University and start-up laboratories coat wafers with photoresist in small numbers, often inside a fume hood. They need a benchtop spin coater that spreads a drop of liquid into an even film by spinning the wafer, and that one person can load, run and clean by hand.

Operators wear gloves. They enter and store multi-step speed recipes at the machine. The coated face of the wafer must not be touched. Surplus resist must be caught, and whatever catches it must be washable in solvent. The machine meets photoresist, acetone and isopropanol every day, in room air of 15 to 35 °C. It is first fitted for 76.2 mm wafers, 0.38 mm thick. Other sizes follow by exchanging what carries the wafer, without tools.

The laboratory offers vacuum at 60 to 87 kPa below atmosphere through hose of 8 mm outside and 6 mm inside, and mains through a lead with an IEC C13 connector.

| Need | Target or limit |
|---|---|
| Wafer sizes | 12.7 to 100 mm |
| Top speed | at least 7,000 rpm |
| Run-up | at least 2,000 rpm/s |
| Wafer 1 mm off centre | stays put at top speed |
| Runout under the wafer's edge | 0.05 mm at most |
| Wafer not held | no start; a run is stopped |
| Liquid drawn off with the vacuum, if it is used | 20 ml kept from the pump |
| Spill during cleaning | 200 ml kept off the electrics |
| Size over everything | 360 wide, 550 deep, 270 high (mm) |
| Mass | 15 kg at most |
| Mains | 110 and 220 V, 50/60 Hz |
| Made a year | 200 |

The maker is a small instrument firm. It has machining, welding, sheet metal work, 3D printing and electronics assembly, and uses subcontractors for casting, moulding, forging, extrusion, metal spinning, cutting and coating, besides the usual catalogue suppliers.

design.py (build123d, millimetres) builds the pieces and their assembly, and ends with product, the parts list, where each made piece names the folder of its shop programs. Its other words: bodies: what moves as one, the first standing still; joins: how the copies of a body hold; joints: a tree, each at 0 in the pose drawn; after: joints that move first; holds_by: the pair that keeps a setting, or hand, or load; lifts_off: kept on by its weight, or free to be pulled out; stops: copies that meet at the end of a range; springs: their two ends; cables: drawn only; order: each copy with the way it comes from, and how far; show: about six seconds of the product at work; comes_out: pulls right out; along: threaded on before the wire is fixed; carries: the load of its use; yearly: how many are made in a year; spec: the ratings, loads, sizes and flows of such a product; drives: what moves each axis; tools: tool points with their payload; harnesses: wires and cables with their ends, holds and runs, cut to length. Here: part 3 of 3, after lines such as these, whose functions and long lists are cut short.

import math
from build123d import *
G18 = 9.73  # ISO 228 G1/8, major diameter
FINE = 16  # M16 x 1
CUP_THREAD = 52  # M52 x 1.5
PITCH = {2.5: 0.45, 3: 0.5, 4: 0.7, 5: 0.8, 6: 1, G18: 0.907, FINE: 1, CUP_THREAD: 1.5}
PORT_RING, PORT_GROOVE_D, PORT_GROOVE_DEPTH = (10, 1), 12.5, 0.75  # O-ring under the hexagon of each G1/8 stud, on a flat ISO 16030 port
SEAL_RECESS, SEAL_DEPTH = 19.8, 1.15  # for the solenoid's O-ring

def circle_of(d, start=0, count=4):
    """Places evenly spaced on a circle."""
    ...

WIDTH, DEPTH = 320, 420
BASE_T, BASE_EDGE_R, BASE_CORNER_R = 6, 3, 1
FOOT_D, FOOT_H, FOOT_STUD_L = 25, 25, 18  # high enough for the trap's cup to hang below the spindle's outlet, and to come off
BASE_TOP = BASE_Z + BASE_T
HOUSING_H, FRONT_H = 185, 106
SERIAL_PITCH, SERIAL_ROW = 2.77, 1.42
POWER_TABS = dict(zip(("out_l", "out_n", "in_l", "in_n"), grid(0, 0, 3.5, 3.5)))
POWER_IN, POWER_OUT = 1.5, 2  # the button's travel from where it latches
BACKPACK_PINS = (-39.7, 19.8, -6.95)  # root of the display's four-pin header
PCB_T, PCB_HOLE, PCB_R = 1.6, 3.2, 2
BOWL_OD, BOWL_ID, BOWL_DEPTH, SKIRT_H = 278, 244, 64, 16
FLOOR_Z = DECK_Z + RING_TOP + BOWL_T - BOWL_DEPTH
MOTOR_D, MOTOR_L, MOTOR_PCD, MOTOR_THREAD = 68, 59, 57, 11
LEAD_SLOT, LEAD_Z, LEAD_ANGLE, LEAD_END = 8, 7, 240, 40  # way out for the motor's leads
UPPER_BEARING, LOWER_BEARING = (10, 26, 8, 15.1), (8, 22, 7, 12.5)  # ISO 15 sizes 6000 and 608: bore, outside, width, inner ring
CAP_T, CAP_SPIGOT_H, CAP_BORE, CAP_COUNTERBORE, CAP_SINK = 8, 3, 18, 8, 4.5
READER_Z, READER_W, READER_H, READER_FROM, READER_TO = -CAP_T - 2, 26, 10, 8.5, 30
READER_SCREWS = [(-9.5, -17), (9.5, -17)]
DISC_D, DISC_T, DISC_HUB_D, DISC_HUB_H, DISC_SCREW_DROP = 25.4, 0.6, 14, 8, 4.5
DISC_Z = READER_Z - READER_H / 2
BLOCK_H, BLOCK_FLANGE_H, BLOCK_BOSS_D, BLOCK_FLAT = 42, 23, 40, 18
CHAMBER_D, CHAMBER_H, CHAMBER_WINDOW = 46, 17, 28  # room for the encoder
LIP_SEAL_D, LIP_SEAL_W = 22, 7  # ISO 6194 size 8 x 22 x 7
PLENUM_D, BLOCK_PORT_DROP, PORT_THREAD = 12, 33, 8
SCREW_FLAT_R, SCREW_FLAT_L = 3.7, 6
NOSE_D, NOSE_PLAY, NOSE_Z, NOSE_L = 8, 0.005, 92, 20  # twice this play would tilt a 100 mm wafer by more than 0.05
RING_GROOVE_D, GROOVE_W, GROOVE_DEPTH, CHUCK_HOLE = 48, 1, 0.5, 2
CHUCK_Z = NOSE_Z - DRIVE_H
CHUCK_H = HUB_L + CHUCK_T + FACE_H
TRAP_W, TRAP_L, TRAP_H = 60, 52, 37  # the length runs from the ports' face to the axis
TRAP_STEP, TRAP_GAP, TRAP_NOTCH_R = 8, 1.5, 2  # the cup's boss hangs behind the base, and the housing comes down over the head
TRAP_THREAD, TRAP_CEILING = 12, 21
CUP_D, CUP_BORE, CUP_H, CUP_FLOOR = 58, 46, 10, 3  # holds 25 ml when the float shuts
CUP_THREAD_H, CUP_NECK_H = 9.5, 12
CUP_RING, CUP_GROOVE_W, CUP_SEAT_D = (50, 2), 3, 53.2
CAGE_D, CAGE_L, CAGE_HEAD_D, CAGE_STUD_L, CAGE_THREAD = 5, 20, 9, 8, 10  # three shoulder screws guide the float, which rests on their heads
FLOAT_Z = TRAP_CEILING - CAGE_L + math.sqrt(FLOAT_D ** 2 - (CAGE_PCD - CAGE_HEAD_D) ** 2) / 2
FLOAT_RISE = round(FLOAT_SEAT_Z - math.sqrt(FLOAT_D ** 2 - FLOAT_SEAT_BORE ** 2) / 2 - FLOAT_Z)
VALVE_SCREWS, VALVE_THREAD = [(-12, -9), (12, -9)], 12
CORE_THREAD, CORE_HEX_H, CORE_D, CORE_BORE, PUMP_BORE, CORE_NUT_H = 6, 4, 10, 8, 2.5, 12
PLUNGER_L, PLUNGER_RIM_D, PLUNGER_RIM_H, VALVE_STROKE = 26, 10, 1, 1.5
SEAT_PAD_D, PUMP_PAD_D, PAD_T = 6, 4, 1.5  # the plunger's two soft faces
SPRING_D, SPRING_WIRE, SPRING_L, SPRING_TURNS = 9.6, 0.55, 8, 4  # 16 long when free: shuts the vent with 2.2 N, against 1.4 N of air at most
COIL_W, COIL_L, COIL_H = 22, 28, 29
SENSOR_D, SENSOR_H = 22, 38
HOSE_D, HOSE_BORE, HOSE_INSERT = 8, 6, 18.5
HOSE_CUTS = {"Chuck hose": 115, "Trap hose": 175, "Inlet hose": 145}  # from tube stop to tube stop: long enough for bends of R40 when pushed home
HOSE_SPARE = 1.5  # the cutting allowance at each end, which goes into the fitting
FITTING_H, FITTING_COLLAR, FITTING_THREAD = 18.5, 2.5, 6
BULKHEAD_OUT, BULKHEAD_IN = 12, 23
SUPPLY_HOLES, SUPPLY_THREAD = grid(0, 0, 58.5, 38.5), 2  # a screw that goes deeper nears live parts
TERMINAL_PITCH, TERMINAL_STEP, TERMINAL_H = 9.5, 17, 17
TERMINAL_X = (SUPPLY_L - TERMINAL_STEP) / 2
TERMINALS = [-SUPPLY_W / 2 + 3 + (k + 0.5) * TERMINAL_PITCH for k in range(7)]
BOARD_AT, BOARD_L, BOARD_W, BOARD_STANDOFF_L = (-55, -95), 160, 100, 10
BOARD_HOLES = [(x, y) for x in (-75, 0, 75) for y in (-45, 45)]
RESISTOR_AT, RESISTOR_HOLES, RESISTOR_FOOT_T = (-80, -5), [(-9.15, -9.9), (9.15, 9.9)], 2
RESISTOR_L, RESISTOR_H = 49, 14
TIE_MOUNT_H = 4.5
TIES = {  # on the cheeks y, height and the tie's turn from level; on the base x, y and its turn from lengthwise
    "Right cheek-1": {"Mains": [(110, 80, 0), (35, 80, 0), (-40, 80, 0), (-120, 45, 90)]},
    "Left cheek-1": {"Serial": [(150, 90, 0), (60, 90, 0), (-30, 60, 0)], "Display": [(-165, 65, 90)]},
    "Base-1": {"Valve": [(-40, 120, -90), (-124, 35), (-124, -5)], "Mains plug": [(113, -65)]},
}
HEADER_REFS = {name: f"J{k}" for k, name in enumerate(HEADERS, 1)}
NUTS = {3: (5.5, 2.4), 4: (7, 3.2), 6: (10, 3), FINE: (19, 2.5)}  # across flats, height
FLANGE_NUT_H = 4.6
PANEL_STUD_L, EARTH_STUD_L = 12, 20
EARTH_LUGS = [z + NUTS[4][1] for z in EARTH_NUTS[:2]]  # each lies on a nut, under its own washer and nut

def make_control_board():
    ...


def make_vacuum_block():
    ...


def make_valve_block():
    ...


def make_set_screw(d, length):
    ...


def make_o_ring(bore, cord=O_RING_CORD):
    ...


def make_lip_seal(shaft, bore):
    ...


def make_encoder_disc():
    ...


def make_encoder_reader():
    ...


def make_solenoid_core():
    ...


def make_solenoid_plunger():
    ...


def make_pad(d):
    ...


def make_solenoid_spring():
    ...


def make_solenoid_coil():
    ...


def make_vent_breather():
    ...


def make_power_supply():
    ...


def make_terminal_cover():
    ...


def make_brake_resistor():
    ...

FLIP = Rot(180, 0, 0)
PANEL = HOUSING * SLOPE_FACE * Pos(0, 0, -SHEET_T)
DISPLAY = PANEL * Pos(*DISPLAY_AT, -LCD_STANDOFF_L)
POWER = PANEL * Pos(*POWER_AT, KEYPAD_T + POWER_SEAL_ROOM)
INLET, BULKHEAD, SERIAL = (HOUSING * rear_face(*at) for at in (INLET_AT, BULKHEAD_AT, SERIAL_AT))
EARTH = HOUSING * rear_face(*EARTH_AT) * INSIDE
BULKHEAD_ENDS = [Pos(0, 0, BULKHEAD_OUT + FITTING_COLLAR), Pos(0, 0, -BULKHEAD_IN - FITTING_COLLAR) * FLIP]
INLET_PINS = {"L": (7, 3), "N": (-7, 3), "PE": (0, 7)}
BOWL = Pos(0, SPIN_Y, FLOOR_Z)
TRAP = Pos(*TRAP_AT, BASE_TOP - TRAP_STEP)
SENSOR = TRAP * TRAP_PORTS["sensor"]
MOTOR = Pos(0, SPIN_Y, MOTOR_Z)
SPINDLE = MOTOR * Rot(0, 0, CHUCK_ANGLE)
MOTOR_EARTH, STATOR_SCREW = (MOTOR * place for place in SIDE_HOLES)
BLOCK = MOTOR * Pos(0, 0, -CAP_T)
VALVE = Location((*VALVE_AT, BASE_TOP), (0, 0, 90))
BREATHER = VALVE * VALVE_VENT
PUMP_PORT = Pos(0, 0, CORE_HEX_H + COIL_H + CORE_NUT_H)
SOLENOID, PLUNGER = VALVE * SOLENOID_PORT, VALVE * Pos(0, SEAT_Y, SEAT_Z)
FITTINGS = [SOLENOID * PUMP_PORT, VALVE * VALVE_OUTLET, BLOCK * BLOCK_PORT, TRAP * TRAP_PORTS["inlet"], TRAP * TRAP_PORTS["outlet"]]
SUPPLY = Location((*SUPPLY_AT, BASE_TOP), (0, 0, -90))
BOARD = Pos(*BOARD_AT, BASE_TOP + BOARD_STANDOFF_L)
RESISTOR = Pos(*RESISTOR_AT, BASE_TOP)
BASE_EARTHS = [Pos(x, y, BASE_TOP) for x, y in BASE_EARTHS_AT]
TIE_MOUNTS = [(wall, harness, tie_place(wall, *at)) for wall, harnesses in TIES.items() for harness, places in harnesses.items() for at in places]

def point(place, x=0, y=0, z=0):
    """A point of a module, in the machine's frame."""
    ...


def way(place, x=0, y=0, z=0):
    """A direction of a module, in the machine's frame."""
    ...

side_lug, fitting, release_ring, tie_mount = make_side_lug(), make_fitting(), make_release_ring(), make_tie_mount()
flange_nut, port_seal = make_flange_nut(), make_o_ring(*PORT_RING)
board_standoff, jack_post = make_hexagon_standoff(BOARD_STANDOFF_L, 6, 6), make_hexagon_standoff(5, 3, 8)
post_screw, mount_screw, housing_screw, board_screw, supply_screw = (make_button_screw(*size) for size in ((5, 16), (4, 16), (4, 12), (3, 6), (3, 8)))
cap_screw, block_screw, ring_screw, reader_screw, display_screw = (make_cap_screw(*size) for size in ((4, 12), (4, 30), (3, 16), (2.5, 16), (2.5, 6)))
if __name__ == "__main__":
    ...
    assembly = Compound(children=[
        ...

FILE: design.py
        *[MOTOR * Pos(x, y, CAP_SINK - CAP_T) * FLIP * cap_screw for x, y in circle_of(MOTOR_PCD)],  # End cap screw
        SPINDLE * Pos(0, 0, DISC_Z) * make_encoder_disc(),  # Encoder disc-1
        SPINDLE * Location((SCREW_FLAT_R + 3, 0, DISC_Z - DISC_SCREW_DROP), (0, 90, 0)) * make_set_screw(3, 3),  # Set screw-1
        MOTOR * Pos(0, 0, READER_Z) * make_encoder_reader(),  # Encoder reader-1
        *[MOTOR * Pos(x, y, READER_Z - READER_H) * FLIP * reader_screw for x, y in READER_SCREWS],  # Reader screw
        BLOCK * make_vacuum_block(),  # Vacuum block-1
        BLOCK * Pos(0, 0, -CHAMBER_H - LIP_SEAL_W) * make_lip_seal(LOWER_BEARING[0], LIP_SEAL_D),  # Lip seal-1
        *[BLOCK * Pos(x, y, -BLOCK_FLANGE_H) * FLIP * block_screw for x, y in circle_of(MOTOR_PCD, 45)],  # Block screw
        VALVE * make_valve_block(),  # Valve block-1
        *[VALVE * Pos(x, y, -BASE_T) * FLIP * mount_screw for x, y in VALVE_SCREWS],  # Mounting screw
        SOLENOID * make_solenoid_core(),  # Solenoid core-1
        SOLENOID * Pos(0, 0, CORE_HEX_H) * make_solenoid_coil(),  # Solenoid coil-1
        PLUNGER * make_solenoid_plunger(),  # Solenoid plunger-1
        PLUNGER * make_pad(SEAT_PAD_D),  # Seat pad-1
        PLUNGER * Pos(0, 0, PLUNGER_L - PAD_T) * make_pad(PUMP_PAD_D),  # Pump pad-1
        PLUNGER * Pos(0, 0, PLUNGER_RIM_H) * make_solenoid_spring(),  # Solenoid spring-1
        BREATHER * make_vent_breather(),  # Vent breather-1
        *[place * fitting for place in FITTINGS],  # Fitting
        *[place * release_ring for place in FITTINGS],  # Fitting release ring
        *[place * Pos(0, 0, PORT_GROOVE_DEPTH / 2) * port_seal for place in (*FITTINGS, SENSOR, BREATHER)],  # Port O ring
        SOLENOID * Pos(0, 0, -SEAL_DEPTH / 2) * make_o_ring(FINE),  # Solenoid O ring-1
        SUPPLY * make_power_supply(),  # Power supply-1
        SUPPLY * make_terminal_cover(),  # Terminal cover-1
        *[SUPPLY * Pos(x, y, -BASE_T) * FLIP * supply_screw for x, y in SUPPLY_HOLES],  # Supply screw
        RESISTOR * make_brake_resistor(),  # Brake resistor-1
        *[RESISTOR * Pos(x, y, RESISTOR_FOOT_T) * supply_screw for x, y in RESISTOR_HOLES],  # Resistor screw
        *[BOARD * Pos(x, y, -BOARD_STANDOFF_L) * board_standoff for x, y in BOARD_HOLES],  # Board standoff
        BOARD * make_control_board(),  # Control board-1
        *[BOARD * Pos(x, y, PCB_T) * board_screw for x, y in BOARD_HOLES],  # Board screw
    ])


# The product


def made(folder, material, finish, **more):
    return {"folder": folder, "material": material, "finish": finish, **more}


def unit(name, material, finish, grams, *threads, **more):
    return {"bought": name, "material": material, "finish": finish, "grams": grams, **({"threads": list(threads)} if threads else {}), **more}


def thread(male, d, start, end, x=0, y=0):
    return {"male": male, "d": d, "pitch": PITCH[d], "from": [x, y, start], "to": [x, y, end]}


def weld_stud_unit(length, grams):
    return unit(f"weld stud M4 x {length}, ISO 13918 PT, steel 4.8, copper plated", "mild steel S235", "copper plated steel", grams, thread(True, 4, 2, length))


def copies(name, last, first=1):
    return [f"{name}-{k}" for k in range(first, last + 1)]


def put(names, side=None, travel=30):
    names = [names] if isinstance(names, str) else names
    return {"put": names, **({"from": side, "travel": travel} if side else {})}


def from_below(names, side, travel):
    """A step that comes up through the housing's open floor, and then onto its wall from that side."""
    return {"put": names, "path": [[round(travel * v, 4) for v in side], [0, 0, -HOUSING_H]]}


def termination(on, by, place, at, out, **more):
    """A wire's or hose's end, given in its module's frame."""
    return {"on": on, "by": by, "at": point(place, *at), "out": way(place, *out), **more}


def header(name, **more):
    """A plug on one of the control board's upright headers."""
    return {"board": "Control board-1", "ref": HEADER_REFS[name], **more}


def mounts_on(wall):
    """The copies of the tie mount that stick on one wall."""
    return [f"Tie mount-{n}" for n, (on, _, _) in enumerate(TIE_MOUNTS, 1) if on == wall]


def ties(harness):
    """A harness's cable ties t1, t2 and so on, one on each of its mounts."""
    mounts = [(n, place) for n, (_, name, place) in enumerate(TIE_MOUNTS, 1) if name == harness]
    return {f"t{k}": {"tie": f"Tie mount-{n}", "at": point(place, z=TIE_MOUNT_H + 2.4), "along": way(place, x=1)} for k, (n, place) in enumerate(mounts, 1)}

def pin_to_pin(start, finish, size, amps, colours, first=1):
    """A wire for each net, from pin first onward at one end to pin 1 onward at the other."""
    return [[net, f"{start}.{first + k}", f"{finish}.{k + 1}", f"{size} {colour}", amps] for k, (net, colour) in enumerate(colours)]


def hose(name, after, late=None, **sockets):
    """A hose between two push-in sockets, each of which holds it straight as far as its mouth. The late end goes in once the housing is on."""
    inside, (start, finish) = HOSE_INSERT - HOSE_SPARE, sockets
    ends, holds = {}, {}
    for end, (body, ring, mouth) in sockets.items():
        step = {"after": CLOSED} if end == late else {}
        ends[end] = termination(body, "fitting", mouth, (0, 0, -inside), ABOVE, **step)
        holds[f"{end} mouth"] = {"by": ring, "at": point(mouth), "along": way(mouth, z=1), **step}
    return {"name": name, "after": after, "ends": ends, "holds": holds,
            "runs": [[start, inside, f"{start} mouth", HOSE_CUTS[name] - 2 * HOSE_INSERT, f"{finish} mouth", inside, finish]],
            "cables": [{"kind": f"PA12 hose {HOSE_D}x{HOSE_BORE}", "d": HOSE_D, "from": start, "to": finish}]}


ABOVE, BELOW, FRONT, REAR, LEFT, RIGHT = [0, 0, 1], [0, 0, -1], [0, -1, 0], [0, 1, 0], [-1, 0, 0], [1, 0, 0]
FACE, BACK = way(PANEL, z=1), way(PANEL, z=-1)
PAINT = "#c9cbc3 paint"
MOTOR_KIT = "frameless brushless motor 48 x 25, bore 14, 24 V, 0.1 N m at 8500 rpm, 90 W, Hall sensors"
ENCODER_KIT = "optical encoder kit, disc 25.4, bore 8, 500 lines with index, 5 V, 12000 rpm"
SOLENOID_KIT = "3/2 solenoid operator for vacuum, M16 x 1, top port G1/8, 24 V 4 W continuous, spring return, EPDM seals"
LCD_MODULE = "LCD module with I2C backpack 2004, 20 x 4, 98 x 60, 5 V"
POWER_SWITCH = "latching push switch 18 x 24, 16 mm barrel, two poles, 250 V 5 A, IP65 with panel seal"
SUPPLY_UNIT = "enclosed power supply 24 V 150 W, 6.5 A, 159 x 97 x 30, input 85 to 264 V, 50/60 Hz"
PUSH_IN = "push-in pneumatic fitting G1/8, 8 mm tube, straight, 10 bar, EPDM seals"
RUBBER_FOOT = "rubber foot with stud 25 x 25, M6 x 18, 25 kg"
LAMP_UNIT = "green 3 mm LED on a 3 mm spacer, 10 mA"
CHUCK_FACE = point(MOTOR, z=CHUCK_Z + CHUCK_H)
TOP_RPM = 8000
CLOSED = "Housing screw-9"  # what runs between housing and base is plugged in after this, without tools, through the deck's opening
PLUG_MOUNT, PLUG = mounts_on("Base-1")[-1], TIE_MOUNTS[-1][2] * Pos(10, 0, TIE_MOUNT_H + 5)  # the plug pair for mains and earth is tied to this mount
SOCKETS = [(f"Fitting-{k}", f"Fitting release ring-{k}", place * Pos(0, 0, FITTING_H + FITTING_COLLAR)) for k, place in enumerate(FITTINGS, 1)]

product = {
    "name": "Benchtop spin coater",
    "yearly": 200,
    "pieces": {
        "Base": made("base", "aluminium 6061-T6", PAINT),
        "Hatch cover": made("hatch_cover", "aluminium 5052-H32", PAINT),  # light, as it hangs where the base rings
        "Hood": made("hood", "steel DC01", PAINT),
        "Right cheek": made("right_cheek", "mild steel S235", PAINT),
        "Left cheek": made("left_cheek", "mild steel S235", PAINT),
        "Side lug": made("side_lug", "mild steel S235", PAINT),
        "Panel plate": made("panel_plate", "aluminium 5052-H32", PAINT),
        "Keypad": made("keypad", "PET", "#1238a8 plastic"),
        "Bezel": made("bezel", "PET", "#66788c plastic"),
        "Display pane": made("display_pane", "PET", "clear"),
        "Key board": made("key_board", "FR4", "green"),
        "Control board": made("control_board", "FR4", "green"),
        "Bowl": made("bowl", "stainless steel 316", "polished stainless steel"),
        "Collar": made("collar", "stainless steel 316", "polished stainless steel"),
        "Seat ring": made("seat_ring", "aluminium 6061-T6", PAINT),
        "Drip tray": made("drip_tray", "stainless steel 316", "stainless steel"),
        "Tray neck": made("tray_neck", "stainless steel 316", "stainless steel"),
        "Tray gasket": made("tray_gasket", "foam", "black rubber"),  # closed-cell EPDM sponge
        "Trap head": made("trap_head", "aluminium 6061-T6", "anodised aluminium", threads=[thread(False, CUP_THREAD, CUP_GROOVE_W, TRAP_THREAD)]),
        "Trap cup": made("trap_cup", "PP", "#e8e8e0 plastic", threads=[thread(True, CUP_THREAD, CUP_GROOVE_W, CUP_THREAD_H)]),
        "Trap spout": made("trap_spout", "stainless steel 316", "stainless steel"),
        "Chuck": made("chuck", "aluminium 6061-T6", "matt anodised aluminium"),
        "Shaft": made("shaft", "stainless steel 17-4PH", "stainless steel"),
        "Slinger": made("slinger", "PTFE", "white plastic"),
        "Motor housing": made("motor_housing", "aluminium 6061-T6", "black anodised aluminium"),
        "End cap": made("end_cap", "aluminium 6061-T6", "black anodised aluminium"),
        "Vacuum block": made("vacuum_block", "aluminium 6061-T6", "anodised aluminium"),
        "Motor plate": made("motor_plate", "aluminium 6061-T6", "anodised aluminium"),
        "Post": made("post", "aluminium 6061-T6", "aluminium"),
        "Valve block": made("valve_block", "aluminium 6061-T6", "anodised aluminium"),
        "Stator": unit(MOTOR_KIT, "laminated silicon steel", "steel", 190),
        "Windings": unit(MOTOR_KIT, "copper, potted", "copper", 85),
        "Motor leads": unit(MOTOR_KIT, "copper wire in ptfe, glass-epoxy board", "green", 6),
        "Rotor": unit(MOTOR_KIT, "steel ring with neodymium magnets", "nickel", 64),
        "Encoder disc": unit(ENCODER_KIT, "aluminium", "nickel", 4, {"male": False, "d": 3, "pitch": PITCH[3], "from": [LOWER_BEARING[0] / 2, 0, -DISC_SCREW_DROP], "to": [DISC_HUB_D / 2, 0, -DISC_SCREW_DROP]}),
        "Encoder reader": unit(ENCODER_KIT, "pbt", "black plastic", 6),
        "Upper bearing inner ring": {"bought": "BEARING 6000"},
        "Upper bearing outer ring": {"bought": "BEARING 6000"},
        "Lower bearing inner ring": {"bought": "BEARING 608"},
        "Lower bearing outer ring": {"bought": "BEARING 608"},
        "Wave washer": unit("wave spring washer for bearing 6000, 25.6 x 21.4 x 0.3, 40 N", "spring steel", "bright steel", 0.365, flexible=True),
        "Circlip": unit("shaft circlip DIN 471 8 x 0.8, groove 7.6 x 0.9", "spring steel", "blackened spring steel", 0.235, flexible=True),
        "Bore circlip": unit("bore circlip DIN 472 22 x 1, groove 23 x 1.1", "spring steel", "blackened spring steel", 1.012, flexible=True),
        # Every seal that resist or acetone can reach is EPDM
        "Lip seal": unit("rotary shaft seal 8 x 22 x 7, EPDM with a PTFE-faced lip, for dry vacuum, 15000 rpm", "rubber EPDM", "black rubber", 3),
        "Upper seal": unit("rotary shaft seal 10 x 19 x 7, EPDM with a PTFE-faced lip, dry running, 12000 rpm", "rubber EPDM", "black rubber", 2),
        "Chuck O ring": {"bought": "ORING 8x1.5", "material": "rubber EPDM"},
        "Slinger O ring": {"bought": "ORING 9.5x1.5", "material": "rubber EPDM"},
        "Port O ring": {"bought": "ORING 10x1", "material": "rubber EPDM"},
        "Solenoid O ring": {"bought": "ORING 16x1.5", "material": "rubber EPDM"},
        "Cup O ring": {"bought": "ORING 50x2", "material": "rubber EPDM"},
        "V ring": unit("V-ring seal VA-32, EPDM", "rubber EPDM", "black rubber", 2),
        "Solenoid core": unit(SOLENOID_KIT, "stainless steel 430", "stainless steel", 48, thread(True, FINE, 0, -CORE_THREAD), thread(False, G18, PUMP_PORT.position.Z, PUMP_PORT.position.Z - PORT_THREAD)),
        "Solenoid coil": unit(SOLENOID_KIT, "pa6 over copper", "black plastic", 55),
        "Solenoid plunger": unit(SOLENOID_KIT, "stainless steel 430", "stainless steel", 9),
        "Solenoid spring": unit(SOLENOID_KIT, "stainless spring steel 301", "stainless steel", 0.21),
        "Seat pad": unit(SOLENOID_KIT, "rubber EPDM", "black rubber", 0.05),
        "Pump pad": unit(SOLENOID_KIT, "rubber EPDM", "black rubber", 0.022),
        "Vacuum sensor": unit("vacuum transmitter G1/8, 0 to 100 kPa below atmosphere, 4 to 20 mA on two leads, 24 V, stainless diaphragm", "stainless steel 316", "stainless steel", 60, thread(True, G18, 0, -FITTING_THREAD)),
        "Vent breather": unit("flat breather vent G1/8 with stainless wire gauze, 100 micron", "brass", "nickel", 10, thread(True, G18, 0, -FITTING_THREAD)),
        "Float ball": unit("hollow float ball 20, polypropylene, ground", "PP", "#d8501e plastic", 1.03),
        "Float seat": unit("flat rubber washer 5.3 x 15 x 2, EPDM 50 Shore A", "rubber EPDM", "black rubber", 0.36),
        "Cage screw": unit("shoulder screw 5 x 20, M4, A2", "stainless steel 304", "stainless steel", 5.6, thread(True, 4, -2, -CAGE_STUD_L)),
        "Fitting": unit(PUSH_IN, "brass", "nickel", 16.3, thread(True, G18, 0, -FITTING_THREAD)),
        "Fitting release ring": unit(PUSH_IN, "pom", "black plastic", 0.42),
        "Vacuum inlet": unit("push-in bulkhead union, 8 mm tube, M16 x 1", "brass", "nickel", 38, thread(True, FINE, 0, -BULKHEAD_IN)),
        "Display board": unit(LCD_MODULE, "glass-filled epoxy board", "green", 17.9),
        "Display frame": unit(LCD_MODULE, "mild steel", "black", 14.8),
        "Display screen": unit(LCD_MODULE, "glass and acrylic light guide", "#1c1690 plastic, lit", 33.6),
        "Display backpack": unit(LCD_MODULE, "epoxy board with parts", "black", 6),
        "Vacuum lamp": unit(LAMP_UNIT, "epoxy", "#28383a plastic", 0.15),
        "Lamp spacer": unit(LAMP_UNIT, "pa6", "black plastic", 0.08),
        "Lamp lens": unit("closed panel lens for a 3 mm LED, hole 4, flanged", "clear polyamide", "clear", 0.03),
        "Power switch": unit(POWER_SWITCH, "pbt", "black plastic", 9, thread(True, FINE, 0, -12)),
        "Power button": unit(POWER_SWITCH, "pc", "#b00d14 plastic", 2),
        "Power switch seal": unit(POWER_SWITCH, "rubber EPDM", "black rubber", 0.13),
        "Mains inlet": unit("IEC appliance inlet C14, 10 A, with fuse, screwed, 4.8 mm tabs", "pa6", "black plastic", 18),  # counted with its fuse link, 5 x 20, T2.5 A, which is bought apart
        "Serial socket": unit("D-sub 9 panel socket, solder cups", "steel and pbt", "nickel", 7),
        "Power supply": unit(SUPPLY_UNIT, "aluminium", "aluminium", 480, *[thread(False, 3, 0, SUPPLY_THREAD, x, y) for x, y in SUPPLY_HOLES]),
        "Terminal cover": unit(SUPPLY_UNIT, "pc", "clear", 2),
        "Brake resistor": unit("aluminium-housed resistor 10 ohm, rated 25 W", "aluminium", "gold anodised aluminium", 14),
        "Foot": unit(RUBBER_FOOT, "rubber", "black rubber", 11.5),
        "Foot stud": unit(RUBBER_FOOT, "zinc steel", "zinc steel", 9.86, thread(True, 6, 0, FOOT_STUD_L)),
        "Tie mount": unit("self-adhesive cable tie mount 19 x 19", "pa6", "white plastic", 0.8),
        "Panel stud": weld_stud_unit(PANEL_STUD_L, 1.04),
        "Earth stud": weld_stud_unit(EARTH_STUD_L, 1.66),
        "Lock nut": unit("hex lock nut M16x1, 19 across flats, 2.5 high", "brass", "nickel", 2.6, thread(False, FINE, 0, NUTS[FINE][1])),
        "Board standoff": unit("male-female hexagon standoff M3 x 10 + 6, 5.5 across flats, brass", "brass", "brass", 2.23, thread(True, 3, -0.75, -6), thread(False, 3, BOARD_STANDOFF_L, 4)),
        "Jack post": unit("D-sub jack post M3, 5 high, stud 8 long", "brass", "nickel", 1.3, thread(True, 3, -0.75, -8), thread(False, 3, 5, 2)),
        "Display standoff": {"bought": "STANDOFF M2.5x10"},
        "Key standoff": {"bought": "STANDOFF M3x8"},
        "Clinch nut": {"bought": "CLINCH M4"},
        "Deck standoff": {"bought": "STANDOFF M3x4"},
        "Foot nut": {"bought": "ISO4035 M6"},
        "Panel nut": unit("hexagon flange nut M4, serrated", "steel, class 8", "zinc steel", 1.46, thread(False, 4, 0, FLANGE_NUT_H)),
        "Earth nut": {"bought": "ISO4032 M4"},
        "Flange washer": {"bought": "ISO7089 M6"},
        "Plain washer": unit("heavy plain washer M4, DIN 7349, 4.3 x 12 x 1.6", "steel", "zinc steel", 1.24),
        "Earth washer": unit("spring lock washer M4, DIN 127 B, 4.1 x 7.6 x 0.9", "spring steel", "zinc steel", 0.22),
        "Socket nut": {"bought": "ISO10511 M3"},
        "Post screw": {"bought": "ISO7380 M5x16"},
        "Mounting screw": {"bought": "ISO7380 M4x16"},
        "Housing screw": {"bought": "ISO7380 M4x12"},
        "Earth screw": {"bought": "ISO7380 M4x8"},
        "Hatch screw": {"bought": "ISO7380 M4x8"},
        "Trap screw": {"bought": "ISO7380 M4x12"},
        "Supply screw": {"bought": "ISO7380 M3x8"},
        "Resistor screw": {"bought": "ISO7380 M3x8"},
        "Board screw": {"bought": "ISO7380 M3x6"},
        "Key board screw": {"bought": "ISO7380 M3x6"},
        "End cap screw": {"bought": "ISO4762 M4x12"},
        "Block screw": {"bought": "ISO4762 M4x30"},
        "Ring screw": {"bought": "ISO4762 M3x16", "material": "stainless steel 316", "finish": "stainless steel"},
        "Reader screw": {"bought": "ISO4762 M2.5x16"},
        "Display screw": {"bought": "ISO4762 M2.5x6"},
        "Inlet screw": {"bought": "ISO10642 M3x10"},
        "Set screw": {"bought": "ISO4026 M3x3"},
        "Stator screw": {"bought": "ISO4026 M4x10"},
    },
    "bodies": {
        "frame": ["Base-1"],
        "spindle": ["Shaft-1", "Rotor-1", "Upper bearing inner ring-1", "Lower bearing inner ring-1", "Circlip-1", "Encoder disc-1", "Set screw-1", "Slinger-1", "Slinger O ring-1"],
        "chuck": ["Chuck-1", "Chuck O ring-1"],
        "bowl": ["Bowl-1", "Collar-1"],
        "plunger": ["Solenoid plunger-1", "Seat pad-1", "Pump pad-1"],
        "button": ["Power button-1"],
        "float": ["Float ball-1"],
    },
    "joins": [
        ["Right cheek-1", "Hood-1", "weld"],  # TIG, dressed flush outside
        ["Left cheek-1", "Hood-1", "weld"],
        ["Side lug-1", "Right cheek-1", "weld"],  # TIG fillet from above, on a flat jig
        *[[lug, "Left cheek-1", "weld"] for lug in copies("Side lug", 3, 2)],
        *[[stud, "Hood-1", "weld"] for stud in (*copies("Panel stud", 4), "Earth stud-1")],  # capacitor discharge, through a template that sits in the window
        *[[insert, "Hood-1", "press"] for insert in copies("Clinch nut", 6) + copies("Deck standoff", 6)],
        *[[nut, lug, "press"] for nut, lug in zip(copies("Clinch nut", 9, 7), copies("Side lug", 3))],
        *[[standoff, "Panel plate-1", "press"] for standoff in copies("Display standoff", 4) + copies("Key standoff", 5)],
        *[[mount, wall, "glue"] for wall in TIES for mount in mounts_on(wall)],
        ["Panel plate-1", "Hood-1", "glue"],  # bedded all round the window in polysulphide sealant, against spilt solvent
        ["Lamp lens-1", "Panel plate-1", "glue"],  # likewise
        ["Keypad-1", "Panel plate-1", "glue"],
        ["Bezel-1", "Panel plate-1", "glue"],
        ["Display pane-1", "Bezel-1", "glue"],
        ["Vacuum lamp-1", "Key board-1", "solder"],
        ["Tray neck-1", "Drip tray-1", "weld"],  # TIG, from below
        ["Trap spout-1", "Trap head-1", "press"],
        ["Collar-1", "Bowl-1", "weld"],  # TIG, blended and polished
        ["Stator-1", "Motor housing-1", "glue"],
        ["Rotor-1", "Shaft-1", "glue"],
        ["Upper bearing inner ring-1", "Shaft-1", "press"],
        ["Lower bearing inner ring-1", "Shaft-1", "press"],
        ["Slinger O ring-1", "Shaft-1", "press"],  # the rubber's grip alone, which a hand overcomes
        ["Slinger-1", "Slinger O ring-1", "press"],
        ["Upper seal-1", "Motor housing-1", "press"],
        ["Lip seal-1", "Vacuum block-1", "press"],
        # Medium threadlocker holds the screws of spindle, stand, valve, supply, resistor, boards and housing
    ],
    "joints": [  # the twenty keys only flex, by about 0.4, and have no joints
        {"name": "spin", "type": "hinge", "on": "frame", "moves": "spindle", "at": point(MOTOR), "axis": ABOVE},
        {"name": "valve", "type": "slide", "on": "frame", "moves": "plunger", "at": point(SOLENOID), "axis": ABOVE, "range": [0, VALVE_STROKE]},
        {"name": "power", "type": "slide", "on": "frame", "moves": "button", "at": point(POWER), "axis": BACK, "range": [-POWER_OUT, POWER_IN], "holds_by": ["Power switch-1", "Power button-1"]},
        {"name": "chuck lift", "type": "slide", "on": "spindle", "moves": "chuck", "at": point(MOTOR, z=NOSE_Z), "axis": ABOVE, "range": [0, 130], "comes_out": True},
        {"name": "bowl lift", "type": "slide", "on": "frame", "moves": "bowl", "at": point(BOWL), "axis": ABOVE, "range": [0, 80], "comes_out": True, "lifts_off": True, "holds_by": "hand", "after": {"chuck lift": 130}},
        {"name": "float", "type": "slide", "on": "frame", "moves": "float", "at": point(TRAP, z=FLOAT_Z), "axis": ABOVE, "range": [0, FLOAT_RISE], "holds_by": "load"},
    ],
    "stops": [
        {"joint": "valve", "at": 0, "between": ["Seat pad-1", "Valve block-1"]},
        {"joint": "valve", "at": VALVE_STROKE, "between": ["Solenoid plunger-1", "Solenoid core-1"]},
        {"joint": "power", "at": -POWER_OUT, "between": ["Power button-1", "Power switch-1"]},
        {"joint": "power", "at": POWER_IN, "between": ["Power button-1", "Power switch-1"]},
        {"joint": "chuck lift", "at": 0, "between": ["Chuck-1", "Shaft-1"]},
        {"joint": "bowl lift", "at": 0, "between": ["Bowl-1", "Seat ring-1"]},
        {"joint": "float", "at": 0, "between": ["Float ball-1", "Cage screw-1"]},
        {"joint": "float", "at": FLOAT_RISE, "between": ["Float ball-1", "Float seat-1"]},
    ],
    "springs": [{"copy": "Solenoid spring-1", "from": ["frame", point(PLUNGER, z=PLUNGER_RIM_H + SPRING_L)], "to": ["plunger", point(PLUNGER, z=PLUNGER_RIM_H)]}],
    "drives": [
        {"joint": "spin", "by": ["Stator-1", "Rotor-1"], "rated": 0.1, "peak": 0.15, "speed": TOP_RPM * 6, "brake": False},
        {"joint": "valve", "by": ["Solenoid core-1", "Solenoid plunger-1"], "rated": 5, "peak": 8, "speed": 100, "brake": False},
    ],
    "tools": [{"on": "Chuck-1", "at": CHUCK_FACE, "payload_kg": 0.05}],
    "carries": [{"on": ["Chuck-1"], "newtons": 30}, {"on": ["Seat ring-1"], "newtons": 150}],  # a chuck being pushed home; the bowl, with a hand leaning on its rim
    # Mains, 110 or 220 V, 1.6 A: C14 inlet with a T2.5 A fuse, two-pole power switch, plug pair, supply.
    # Earth: by wire from inlet to hood stud, through the plug pair to the base, and on to supply and motor housing. Shaft and chuck by the bearings and their bare seats;
    # tray, seat ring and bowl by the deck's standoffs; panel by its nuts; trap and rear fittings by their bare seats.
    # 24 V, 6.5 A: supply to control board, with a T5 A fuse. The board makes 12 V for the gates, 5 V, 0.3 A for display, encoder and Hall sensors, and 3.3 V for logic.
    # Motor, 4.2 A: three-phase bridge, by its own sleeved leads. Brake resistor, 2.7 A in pulses: 1 A resettable fuse and chopper transistor, by a pair of wires.
    # Valve, 0.17 A: 0.5 A fuse and low-side switch, by its own leads. Vacuum sensor: the controller, and a comparator set to 58 kPa for the bridge's start latch, by its own two leads. Encoder: counter input, by five wires.
    # Keys, with start and stop, and the lamp: key board, by ribbon. Display: I2C, by four wires. Serial socket: RS-232, by three wires.
    # If the vacuum fails in a run the bridge brakes; if the power fails the valve stays open, and the wafer is held while the spindle coasts.
    # Vacuum: the chuck's hose is straight and falls to the trap. To free the vacuum block, its release ring is pressed through the hatch, and the trap,
    # unscrewed from below, is drawn back 20 with that hose; the bend of the trap's hose and the sensor's leads give that much.
    "harnesses": [
        hose("Chuck hose", "@trap", spindle=SOCKETS[2], trap=SOCKETS[3]),
        hose("Trap hose", "@trap", valve=SOCKETS[1], trap=SOCKETS[4]),
        hose("Inlet hose", "Lock nut-1", late="valve", valve=SOCKETS[0], inlet=("Vacuum inlet-1", "Vacuum inlet-1", BULKHEAD * BULKHEAD_ENDS[1])),
        {"name": "Earth lead", "after": "Earth nut-1",
         "ends": {"inlet": termination("Mains inlet-1", "spade 4.8", INLET, (*INLET_PINS["PE"], -26), BELOW), "stud": termination("Earth nut-1", "ring M4", EARTH, (0, 0, EARTH_LUGS[0]), FRONT, row=FRONT)},
         "runs": [["inlet", 90, "stud"]], "wires": [["PE", "inlet.1", "stud.1", "0.75 mm2 green-yellow"]]},
        {"name": "Mains", "after": "Earth nut-2",
         "ends": {"inlet": termination("Mains inlet-1", "spade 4.8", INLET, (0, 3, -26), BELOW, pins={pin: point(INLET, *INLET_PINS[pin], -26) for pin in "LN"}),
                  "stud": termination("Earth nut-2", "ring M4", EARTH, (0, 0, EARTH_LUGS[1]), [-0.8, 0.6, 0], row=FRONT),
                  "switch": termination("Power switch-1", "spade 2.8", POWER, (3.5, 0, -27), BELOW, pins={pin: point(POWER, *POWER_TABS[f"in_{pin.lower()}"], -27) for pin in "LN"}),
                  "switched": termination("Power switch-1", "spade 2.8", POWER, (-3.5, 0, -27), BELOW, pins={pin: point(POWER, *POWER_TABS[f"out_{pin.lower()}"], -27) for pin in "LN"}),
                  "plug": termination(PLUG_MOUNT, "Mini-Fit 3", PLUG, (0, 0, 0), RIGHT, row=RIGHT, mates="Supply lead.plug", after=CLOSED)},
         "holds": ties("Mains"),
         "runs": [{"via": ["inlet", 80, "t1", 77, "t2", 77, "t3", 110, "switch"], "cover": "sleeve"}, {"via": ["switched", 75, "t4", 85, "plug"], "cover": "sleeve"},
                  ["stud", 135, "t1"], ["t3", 100, "t4"]],
         "wires": [["L", "inlet.L", "switch.L", "0.75 mm2 brown", 1.6], ["N", "inlet.N", "switch.N", "0.75 mm2 blue", 1.6],
                   ["L1", "switched.L", "plug.1", "0.75 mm2 brown", 1.6], ["PE", "stud.1", "plug.2", "0.75 mm2 green-yellow"], ["N1", "switched.N", "plug.3", "0.75 mm2 blue", 1.6]]},
        {"name": "Supply lead", "after": "Board screw-6",
         "ends": {"plug": termination(PLUG_MOUNT, "Mini-Fit 3", PLUG, (0, 0, 0), LEFT, row=RIGHT, mates="Mains.plug"),
                  "supply": termination("Power supply-1", "fork", SUPPLY, (TERMINAL_X, sum(TERMINALS[5:]) / 2, TERMINAL_H), RIGHT, row=ABOVE, pins={pin: point(SUPPLY, TERMINAL_X, y, TERMINAL_H) for pin, y in zip("NL", TERMINALS[5:])}),
                  "base": termination("Base-1", "ring M4", BASE_EARTHS[0], (0, 0, 0), REAR, row=ABOVE),
                  "case": termination("Power supply-1", "fork", SUPPLY, (TERMINAL_X, TERMINALS[4], TERMINAL_H), RIGHT, row=ABOVE)},
         "runs": [{"via": ["plug", 65, "supply"], "cover": "sleeve"}, ["plug", 55, "base"], ["base", 70, "case"]],
         "wires": [["L1", "plug.1", "supply.L", "0.75 mm2 brown", 1.6], ["PE", "plug.2", "base.1", "0.75 mm2 green-yellow"], ["N1", "plug.3", "supply.N", "0.75 mm2 blue", 1.6],
                   ["PE", "base.1", "case.1", "0.75 mm2 green-yellow"]]},
        {"name": "Spindle earth", "after": "Board screw-6",
         "ends": {"base": termination("Base-1", "ring M4", BASE_EARTHS[1], (0, 0, 0), REAR, row=ABOVE),
                  "motor": termination("Motor housing-1", "ring M4", MOTOR_EARTH, (0, 0, 0), RIGHT, row=RIGHT)},
         "runs": [["base", 105, "motor"]], "wires": [["PE", "base.1", "motor.1", "0.75 mm2 green-yellow"]]},
        {"name": "Low voltage", "after": "Board screw-6",
         "ends": {"supply": termination("Power supply-1", "fork", SUPPLY, (TERMINAL_X, sum(TERMINALS[:4]) / 4, TERMINAL_H), RIGHT, row=ABOVE, pins={str(k): point(SUPPLY, TERMINAL_X, y, TERMINAL_H) for k, y in enumerate(TERMINALS[:4], 1)}),
                  "board": header("power")},
         "runs": [["supply", 125, "board"]],
         "wires": pin_to_pin("supply", "board", "AWG18", 3.3, [("+24V", "red"), ("+24V", "red"), ("GND", "black"), ("GND", "black")])},
        {"name": "Motor", "after": "Board screw-6",
         "ends": {"motor": termination("Motor leads-1", "lead", MOTOR * Rot(0, 0, LEAD_ANGLE), (LEAD_END, 0, LEAD_Z), RIGHT), "phases": header("phases"), "hall": header("hall")},
         "holds": {"y": {"at": [-42, -22, BASE_TOP + 58], "along": [-0.4, -0.8, -0.4]}},
         "runs": [{"via": ["motor", 47, "y"], "cover": "sleeve"}, ["y", 65, "phases"], ["y", 75, "hall"]],
         "wires": pin_to_pin("motor", "phases", "AWG20", 4.2, [("U", "yellow"), ("V", "red"), ("W", "black")])
         + pin_to_pin("motor", "hall", "AWG26", 0.02, [("+5V", "red"), ("HALL_U", "blue"), ("HALL_V", "green"), ("HALL_W", "white"), ("GND", "black")], first=4)},
        {"name": "Encoder", "after": "Board screw-6",
         "ends": {"reader": termination("Encoder reader-1", "lead", MOTOR, (0, -READER_TO, DISC_Z), FRONT), "board": header("encoder")},
         "runs": [{"via": ["reader", 140, "board"], "cover": "twisted"}],
         "wires": pin_to_pin("reader", "board", "AWG26", 0.05, [("GND", "black"), ("ENC_I", "green"), ("ENC_A", "white"), ("+5V", "red"), ("ENC_B", "brown")])},
        {"name": "Valve", "after": "Board screw-6",
         "ends": {"coil": termination("Solenoid coil-1", "lead", SOLENOID, (-COIL_L / 2 - 3, 0, CORE_HEX_H + COIL_H / 2), LEFT),
                  "sensor": termination("Vacuum sensor-1", "lead", SENSOR, (0, 0, SENSOR_H + 3), ABOVE),
                  "board": header("valve")},
         "holds": ties("Valve"),
         "runs": [["coil", 85, "t2", 41, "t3", 75, "board"], ["sensor", 115, "t1", 130, "t2"]],
         "wires": pin_to_pin("board", "coil", "AWG22", 0.17, [("VALVE_24V", "red"), ("VALVE", "blue")])
         + pin_to_pin("board", "sensor", "AWG22", 0.02, [("+24V", "orange"), ("VACUUM", "white")], first=3)},
        {"name": "Brake", "after": "Board screw-6",
         "ends": {"left": termination("Brake resistor-1", "solder", RESISTOR, (-RESISTOR_L / 2 + 1, -1, RESISTOR_H / 2), FRONT),
                  "right": termination("Brake resistor-1", "solder", RESISTOR, (RESISTOR_L / 2 - 1, -1, RESISTOR_H / 2), FRONT), "board": header("brake")},
         "runs": [["left", 70, "board"], ["right", 85, "board"]],
         "wires": [["BRAKE_24V", "board.1", "left.1", "AWG20 silicone red", 1], ["BRAKE", "board.2", "right.1", "AWG20 silicone black", 1]]},
        {"name": "Serial", "after": "Tie mount-7",
         "ends": {"socket": termination("Serial socket-1", "solder", SERIAL, (0, SERIAL_ROW, -7), BELOW, pins={str(pin): point(SERIAL, (3 - pin) * SERIAL_PITCH, SERIAL_ROW, -7) for pin in (2, 3, 5)}),
                  "board": header("serial", after=CLOSED)},
         "holds": ties("Serial"),
         "runs": [{"via": ["socket", 100, "t1", 92, "t2", 98, "t3", 140, "board"], "cover": "twisted"}],
         "wires": [["RS232_TX", "board.1", "socket.2", "AWG26 yellow", 0.01], ["RS232_RX", "board.2", "socket.3", "AWG26 green", 0.01], ["GND", "board.3", "socket.5", "AWG26 black", 0.01]]},
        {"name": "Display", "after": "Tie mount-8",
         "ends": {"display": termination("Display backpack-1", "Dupont 4", DISPLAY, BACKPACK_PINS, LEFT, row=way(DISPLAY, y=-1)), "board": header("display", after=CLOSED)},
         "holds": ties("Display"),
         "runs": [{"via": ["display", 85, "t1", 130, "board"], "cover": "twisted"}],
         "wires": pin_to_pin("board", "display", "AWG26", 0.1, [("GND", "black"), ("+5V", "red"), ("SDA", "blue"), ("SCL", "yellow")])},
        {"name": "Keys", "after": "Tie mount-8",
         "ends": {"keys": {"board": "Key board-1", "ref": "J1", "exit": RIGHT}, "board": header("keys", exit=RIGHT, after=CLOSED)},
         "runs": [["board", 200, "keys"]], "cables": [{"kind": "ribbon 12-way", "from": "board", "to": "keys", "amps": 0.02}]},
    ],
    "order": [
        put("Base-1"),
        *[step for k in range(1, 5) for step in (
            {"group": f"foot {k}", "steps": [put([f"Foot-{k}", f"Foot stud-{k}"]), put(f"Foot nut-{k}", ABOVE)]},
            put(f"@foot {k}", BELOW),
        )],
        put(copies("Post", 4), ABOVE),
        put(copies("Post screw", 4), BELOW),
        {"group": "end cap", "steps": [put("End cap-1"), put(["Lower bearing inner ring-1", "Lower bearing outer ring-1"], ABOVE), put("Bore circlip-1", ABOVE)]},
        {"group": "rotor", "steps": [
            put("Shaft-1"),
            put("Rotor-1", BELOW, 90),
            put(["Upper bearing inner ring-1", "Upper bearing outer ring-1"], ABOVE, 55),
            put("@end cap", BELOW, 45),  # pressed on by the inner ring
            put("Circlip-1", BELOW, 40),
        ]},
        {"group": "vacuum block", "steps": [put("Vacuum block-1"), put("Lip seal-1", ABOVE), put("Port O ring-3", REAR), put(["Fitting-3", "Fitting release ring-3"], REAR)]},
        {"group": "spindle", "steps": [
            put("Motor housing-1"),
            put("Wave washer-1", BELOW, 75),
            put(["Stator-1", "Windings-1", "Motor leads-1"], BELOW, 60),
            put("Stator screw-1", RIGHT),
            put("@rotor", BELOW, 110),
            put(copies("End cap screw", 4), BELOW),
            put("Upper seal-1", ABOVE, 45),  # over a sleeve that covers the flats
            put("Encoder disc-1", BELOW),
            put("Set screw-1", way(SPINDLE, x=1), 10),
            put("Encoder reader-1", FRONT),
            put(copies("Reader screw", 2), BELOW),
            put("@vacuum block", BELOW, 35),
            put(copies("Block screw", 4), BELOW, 55),
            put("Motor plate-1", ABOVE, 55),
            put(copies("Mounting screw", 4), ABOVE, 60),
            put("V ring-1", ABOVE, 45),
        ]},
        put("@spindle", ABOVE, 125),
        put(copies("Post screw", 8, 5), ABOVE),
        {"group": "valve", "steps": [
            put("Valve block-1"),
            put("Solenoid O ring-1", ABOVE),
            put("Port O ring-2", RIGHT),
            put(["Solenoid core-1", "Solenoid coil-1", "Solenoid plunger-1", "Seat pad-1", "Pump pad-1", "Solenoid spring-1"], ABOVE),
            put("Port O ring-7", BELOW),
            put("Vent breather-1", BELOW),
            put("Port O ring-1", ABOVE),
            put(["Fitting-1", "Fitting release ring-1"], ABOVE),
            put(["Fitting-2", "Fitting release ring-2"], RIGHT),
        ]},
        put("@valve", ABOVE),
        put(copies("Mounting screw", 6, 5), BELOW),
        {"group": "trap", "steps": [
            put("Trap head-1"),
            put("Trap spout-1", FRONT, 60),
            put("Float seat-1", BELOW),
            put("Float ball-1", BELOW),
            put(copies("Cage screw", 3), BELOW, 35),
            put(copies("Port O ring", 6, 4), FRONT),
            *[put([f"Fitting-{k}", f"Fitting release ring-{k}"], FRONT) for k in (4, 5)],
            put("Vacuum sensor-1", FRONT),
        ]},
        put("@trap", REAR, 70),  # pushed onto its two hoses
        put(copies("Trap screw", 2), BELOW),
        {"group": "cup", "steps": [put("Trap cup-1"), put("Cup O ring-1", ABOVE)]},
        {"put": ["@cup"], "path": [[0, 0, CUP_H + TRAP_STEP - BASE_TOP], [0, TRAP_W, 0]]},  # in along the bench, and up
        put("Power supply-1", ABOVE, 150),
        put(copies("Supply screw", 4), BELOW),
        put("Brake resistor-1", ABOVE),
        put(copies("Resistor screw", 2), ABOVE),
        put(copies("Board standoff", 6) + mounts_on("Base-1"), ABOVE),
        put("Control board-1", ABOVE),
        put(copies("Board screw", 6), ABOVE),
        put(copies("Earth washer", 4, 3), ABOVE),
        put(copies("Earth screw", 2), ABOVE),
        put("Earth washer-5", RIGHT),
        put("Earth screw-3", RIGHT),
        put("Terminal cover-1", ABOVE),
        put("Hatch cover-1", BELOW),
        put(copies("Hatch screw", 5), BELOW),
        {"group": "key board", "steps": [put("Key board-1"), put(["Vacuum lamp-1", "Lamp spacer-1"], FACE)]},
        {"group": "panel", "steps": [
            put("Panel plate-1"),
            put(copies("Display standoff", 4) + copies("Key standoff", 5), FACE),
            put("Keypad-1", FACE),
            put("Bezel-1", FACE),
            put(["Display pane-1", "Lamp lens-1"], BACK),
            put(["Display board-1", "Display frame-1", "Display screen-1", "Display backpack-1"], BACK),
            put(copies("Display screw", 4), BACK),
            put(["Power switch-1", "Power button-1", "Power switch seal-1"], FACE, 40),
            put("Lock nut-2", BACK, 40),
            put("@key board", BACK, 40),
            put(copies("Key board screw", 5), BACK),
        ]},
        {"group": "right side", "steps": [put("Side lug-1"), put("Clinch nut-7", ABOVE), put("Right cheek-1", RIGHT)]},
        *[{"group": f"lug {k}", "steps": [put(f"Side lug-{k}"), put(f"Clinch nut-{k + 6}", ABOVE)]} for k in (2, 3)],
        {"group": "left side", "steps": [put("Left cheek-1"), put("@lug 2", RIGHT), put("@lug 3", RIGHT)]},
        {"group": "housing", "steps": [
            put("Hood-1"),
            put(copies("Clinch nut", 6), ABOVE, 10),
            put(copies("Deck standoff", 6), BELOW, 10),
            put(copies("Panel stud", 4), BACK),
            put("Earth stud-1", FRONT),
            put("@right side", RIGHT),
            put("@left side", LEFT),
            from_below(["@panel"], BACK, 60),
            put(copies("Panel nut", 4), BACK),
            put("Mains inlet-1", REAR, 40),
            put("Serial socket-1", REAR),
            put(copies("Inlet screw", 2) + copies("Jack post", 2), REAR),
            put(copies("Socket nut", 4), FRONT),
            put("Vacuum inlet-1", REAR),
            put("Lock nut-1", FRONT),
            from_below(mounts_on("Right cheek-1"), LEFT, 30),
            from_below(mounts_on("Left cheek-1"), RIGHT, 30),
            *[put(name, FRONT) for name in ("Flange washer-1", "Plain washer-1", "Earth nut-1", "Earth washer-1", "Earth nut-2", "Earth washer-2", "Earth nut-3")],
        ]},
        put("@housing", ABOVE, 180),
        put(copies("Housing screw", 9), BELOW),
        put("Tray gasket-1", ABOVE),
        {"group": "tray", "steps": [put("Drip tray-1"), put("Tray neck-1", BELOW)]},
        put("@tray", ABOVE, 90),
        put("Seat ring-1", ABOVE),
        put(copies("Ring screw", 6), ABOVE),
        {"group": "slinger", "steps": [put("Slinger-1"), put("Slinger O ring-1", BELOW)]},
        put("@slinger", ABOVE, 75),
        {"group": "bowl", "steps": [put("Bowl-1"), put("Collar-1", ABOVE, 70)]},
        put("@bowl", ABOVE, 80),
        {"group": "chuck", "steps": [put("Chuck-1"), put("Chuck O ring-1", BELOW)]},
        put("@chuck", ABOVE, 70),
    ],
    "show": [
        {"move": {"power": POWER_IN}, "seconds": 0.2},
        {"move": {"power": 0}, "seconds": 0.2},
        {"light": True, "seconds": 0.2},
        {"move": {"valve": VALVE_STROKE}, "seconds": 0.2},
        {"move": {"valve": 0}, "seconds": 0.2},
        {"move": {"spin": 360}, "seconds": 1.2},
        {"move": {"spin": 2520}, "seconds": 2, "steady": True},
        {"move": {"valve": VALVE_STROKE}, "seconds": 0.2},
        {"move": {"chuck lift": 130}, "seconds": 0.7},
        {"move": {"bowl lift": 80}, "seconds": 0.7},
        {"move": {"bowl lift": 0}, "seconds": 0.5},
        {"move": {"chuck lift": 0}, "seconds": 0.5},
    ],
    "spec": {
        "size": [WIDTH, None, round(FLOOR_Z + BOWL_DEPTH)],
        "grams": 11500,
        "volts": 220,
        "watts": 150,
        "rpm": TOP_RPM,
        "wafer": 76.2,  # on the chuck that is fitted; other chucks take 12.7 to 100
        "mbar": 140,
        "range_c": [15, 35],
        "vacuum": ["Chuck-1", "Shaft-1", "Vacuum block-1", "Trap head-1", "Trap cup-1", "Valve block-1"],
        "wetted": ["Bowl-1", "Collar-1", "Chuck-1", "Chuck O ring-1", "Slinger-1", "Slinger O ring-1", "Upper seal-1", "V ring-1", "Drip tray-1", "Tray neck-1",
                   "Shaft-1", "Lip seal-1", "Vacuum block-1", *copies("Fitting", 5), *copies("Port O ring", 7), "Trap head-1", "Trap spout-1", "Trap cup-1", "Cup O ring-1",
                   "Float ball-1", "Float seat-1", *copies("Cage screw", 3), "Vacuum sensor-1", "Valve block-1", "Solenoid O ring-1", "Seat pad-1", "Pump pad-1", "Vent breather-1"],
        "meets": ["photoresist", "acetone", "isopropanol"],
        "mates": [["Chuck-1", "wafer chuck 76.2", CHUCK_FACE, ABOVE]],
        "flows": [
            {"of": "vacuum", "bar": -0.87, "in": point(FITTINGS[1]), "out": point(FITTINGS[0]), "open": {"valve": 0}, "shut": {"valve": VALVE_STROKE}},
            {"of": "air", "bar": 0, "in": point(BREATHER), "out": point(FITTINGS[1]), "open": {"valve": VALVE_STROKE}, "shut": {"valve": 0}},
            {"of": "vacuum", "bar": -0.87, "in": point(MOTOR, z=CHUCK_Z + CHUCK_H - 1), "out": point(FITTINGS[2]), "bore": CHUCK_HOLE},
            {"of": "vacuum", "bar": -0.87, "in": point(FITTINGS[3]), "out": point(FITTINGS[4]), "open": {"float": 0}, "shut": {"float": FLOAT_RISE}},
        ],
    },
}
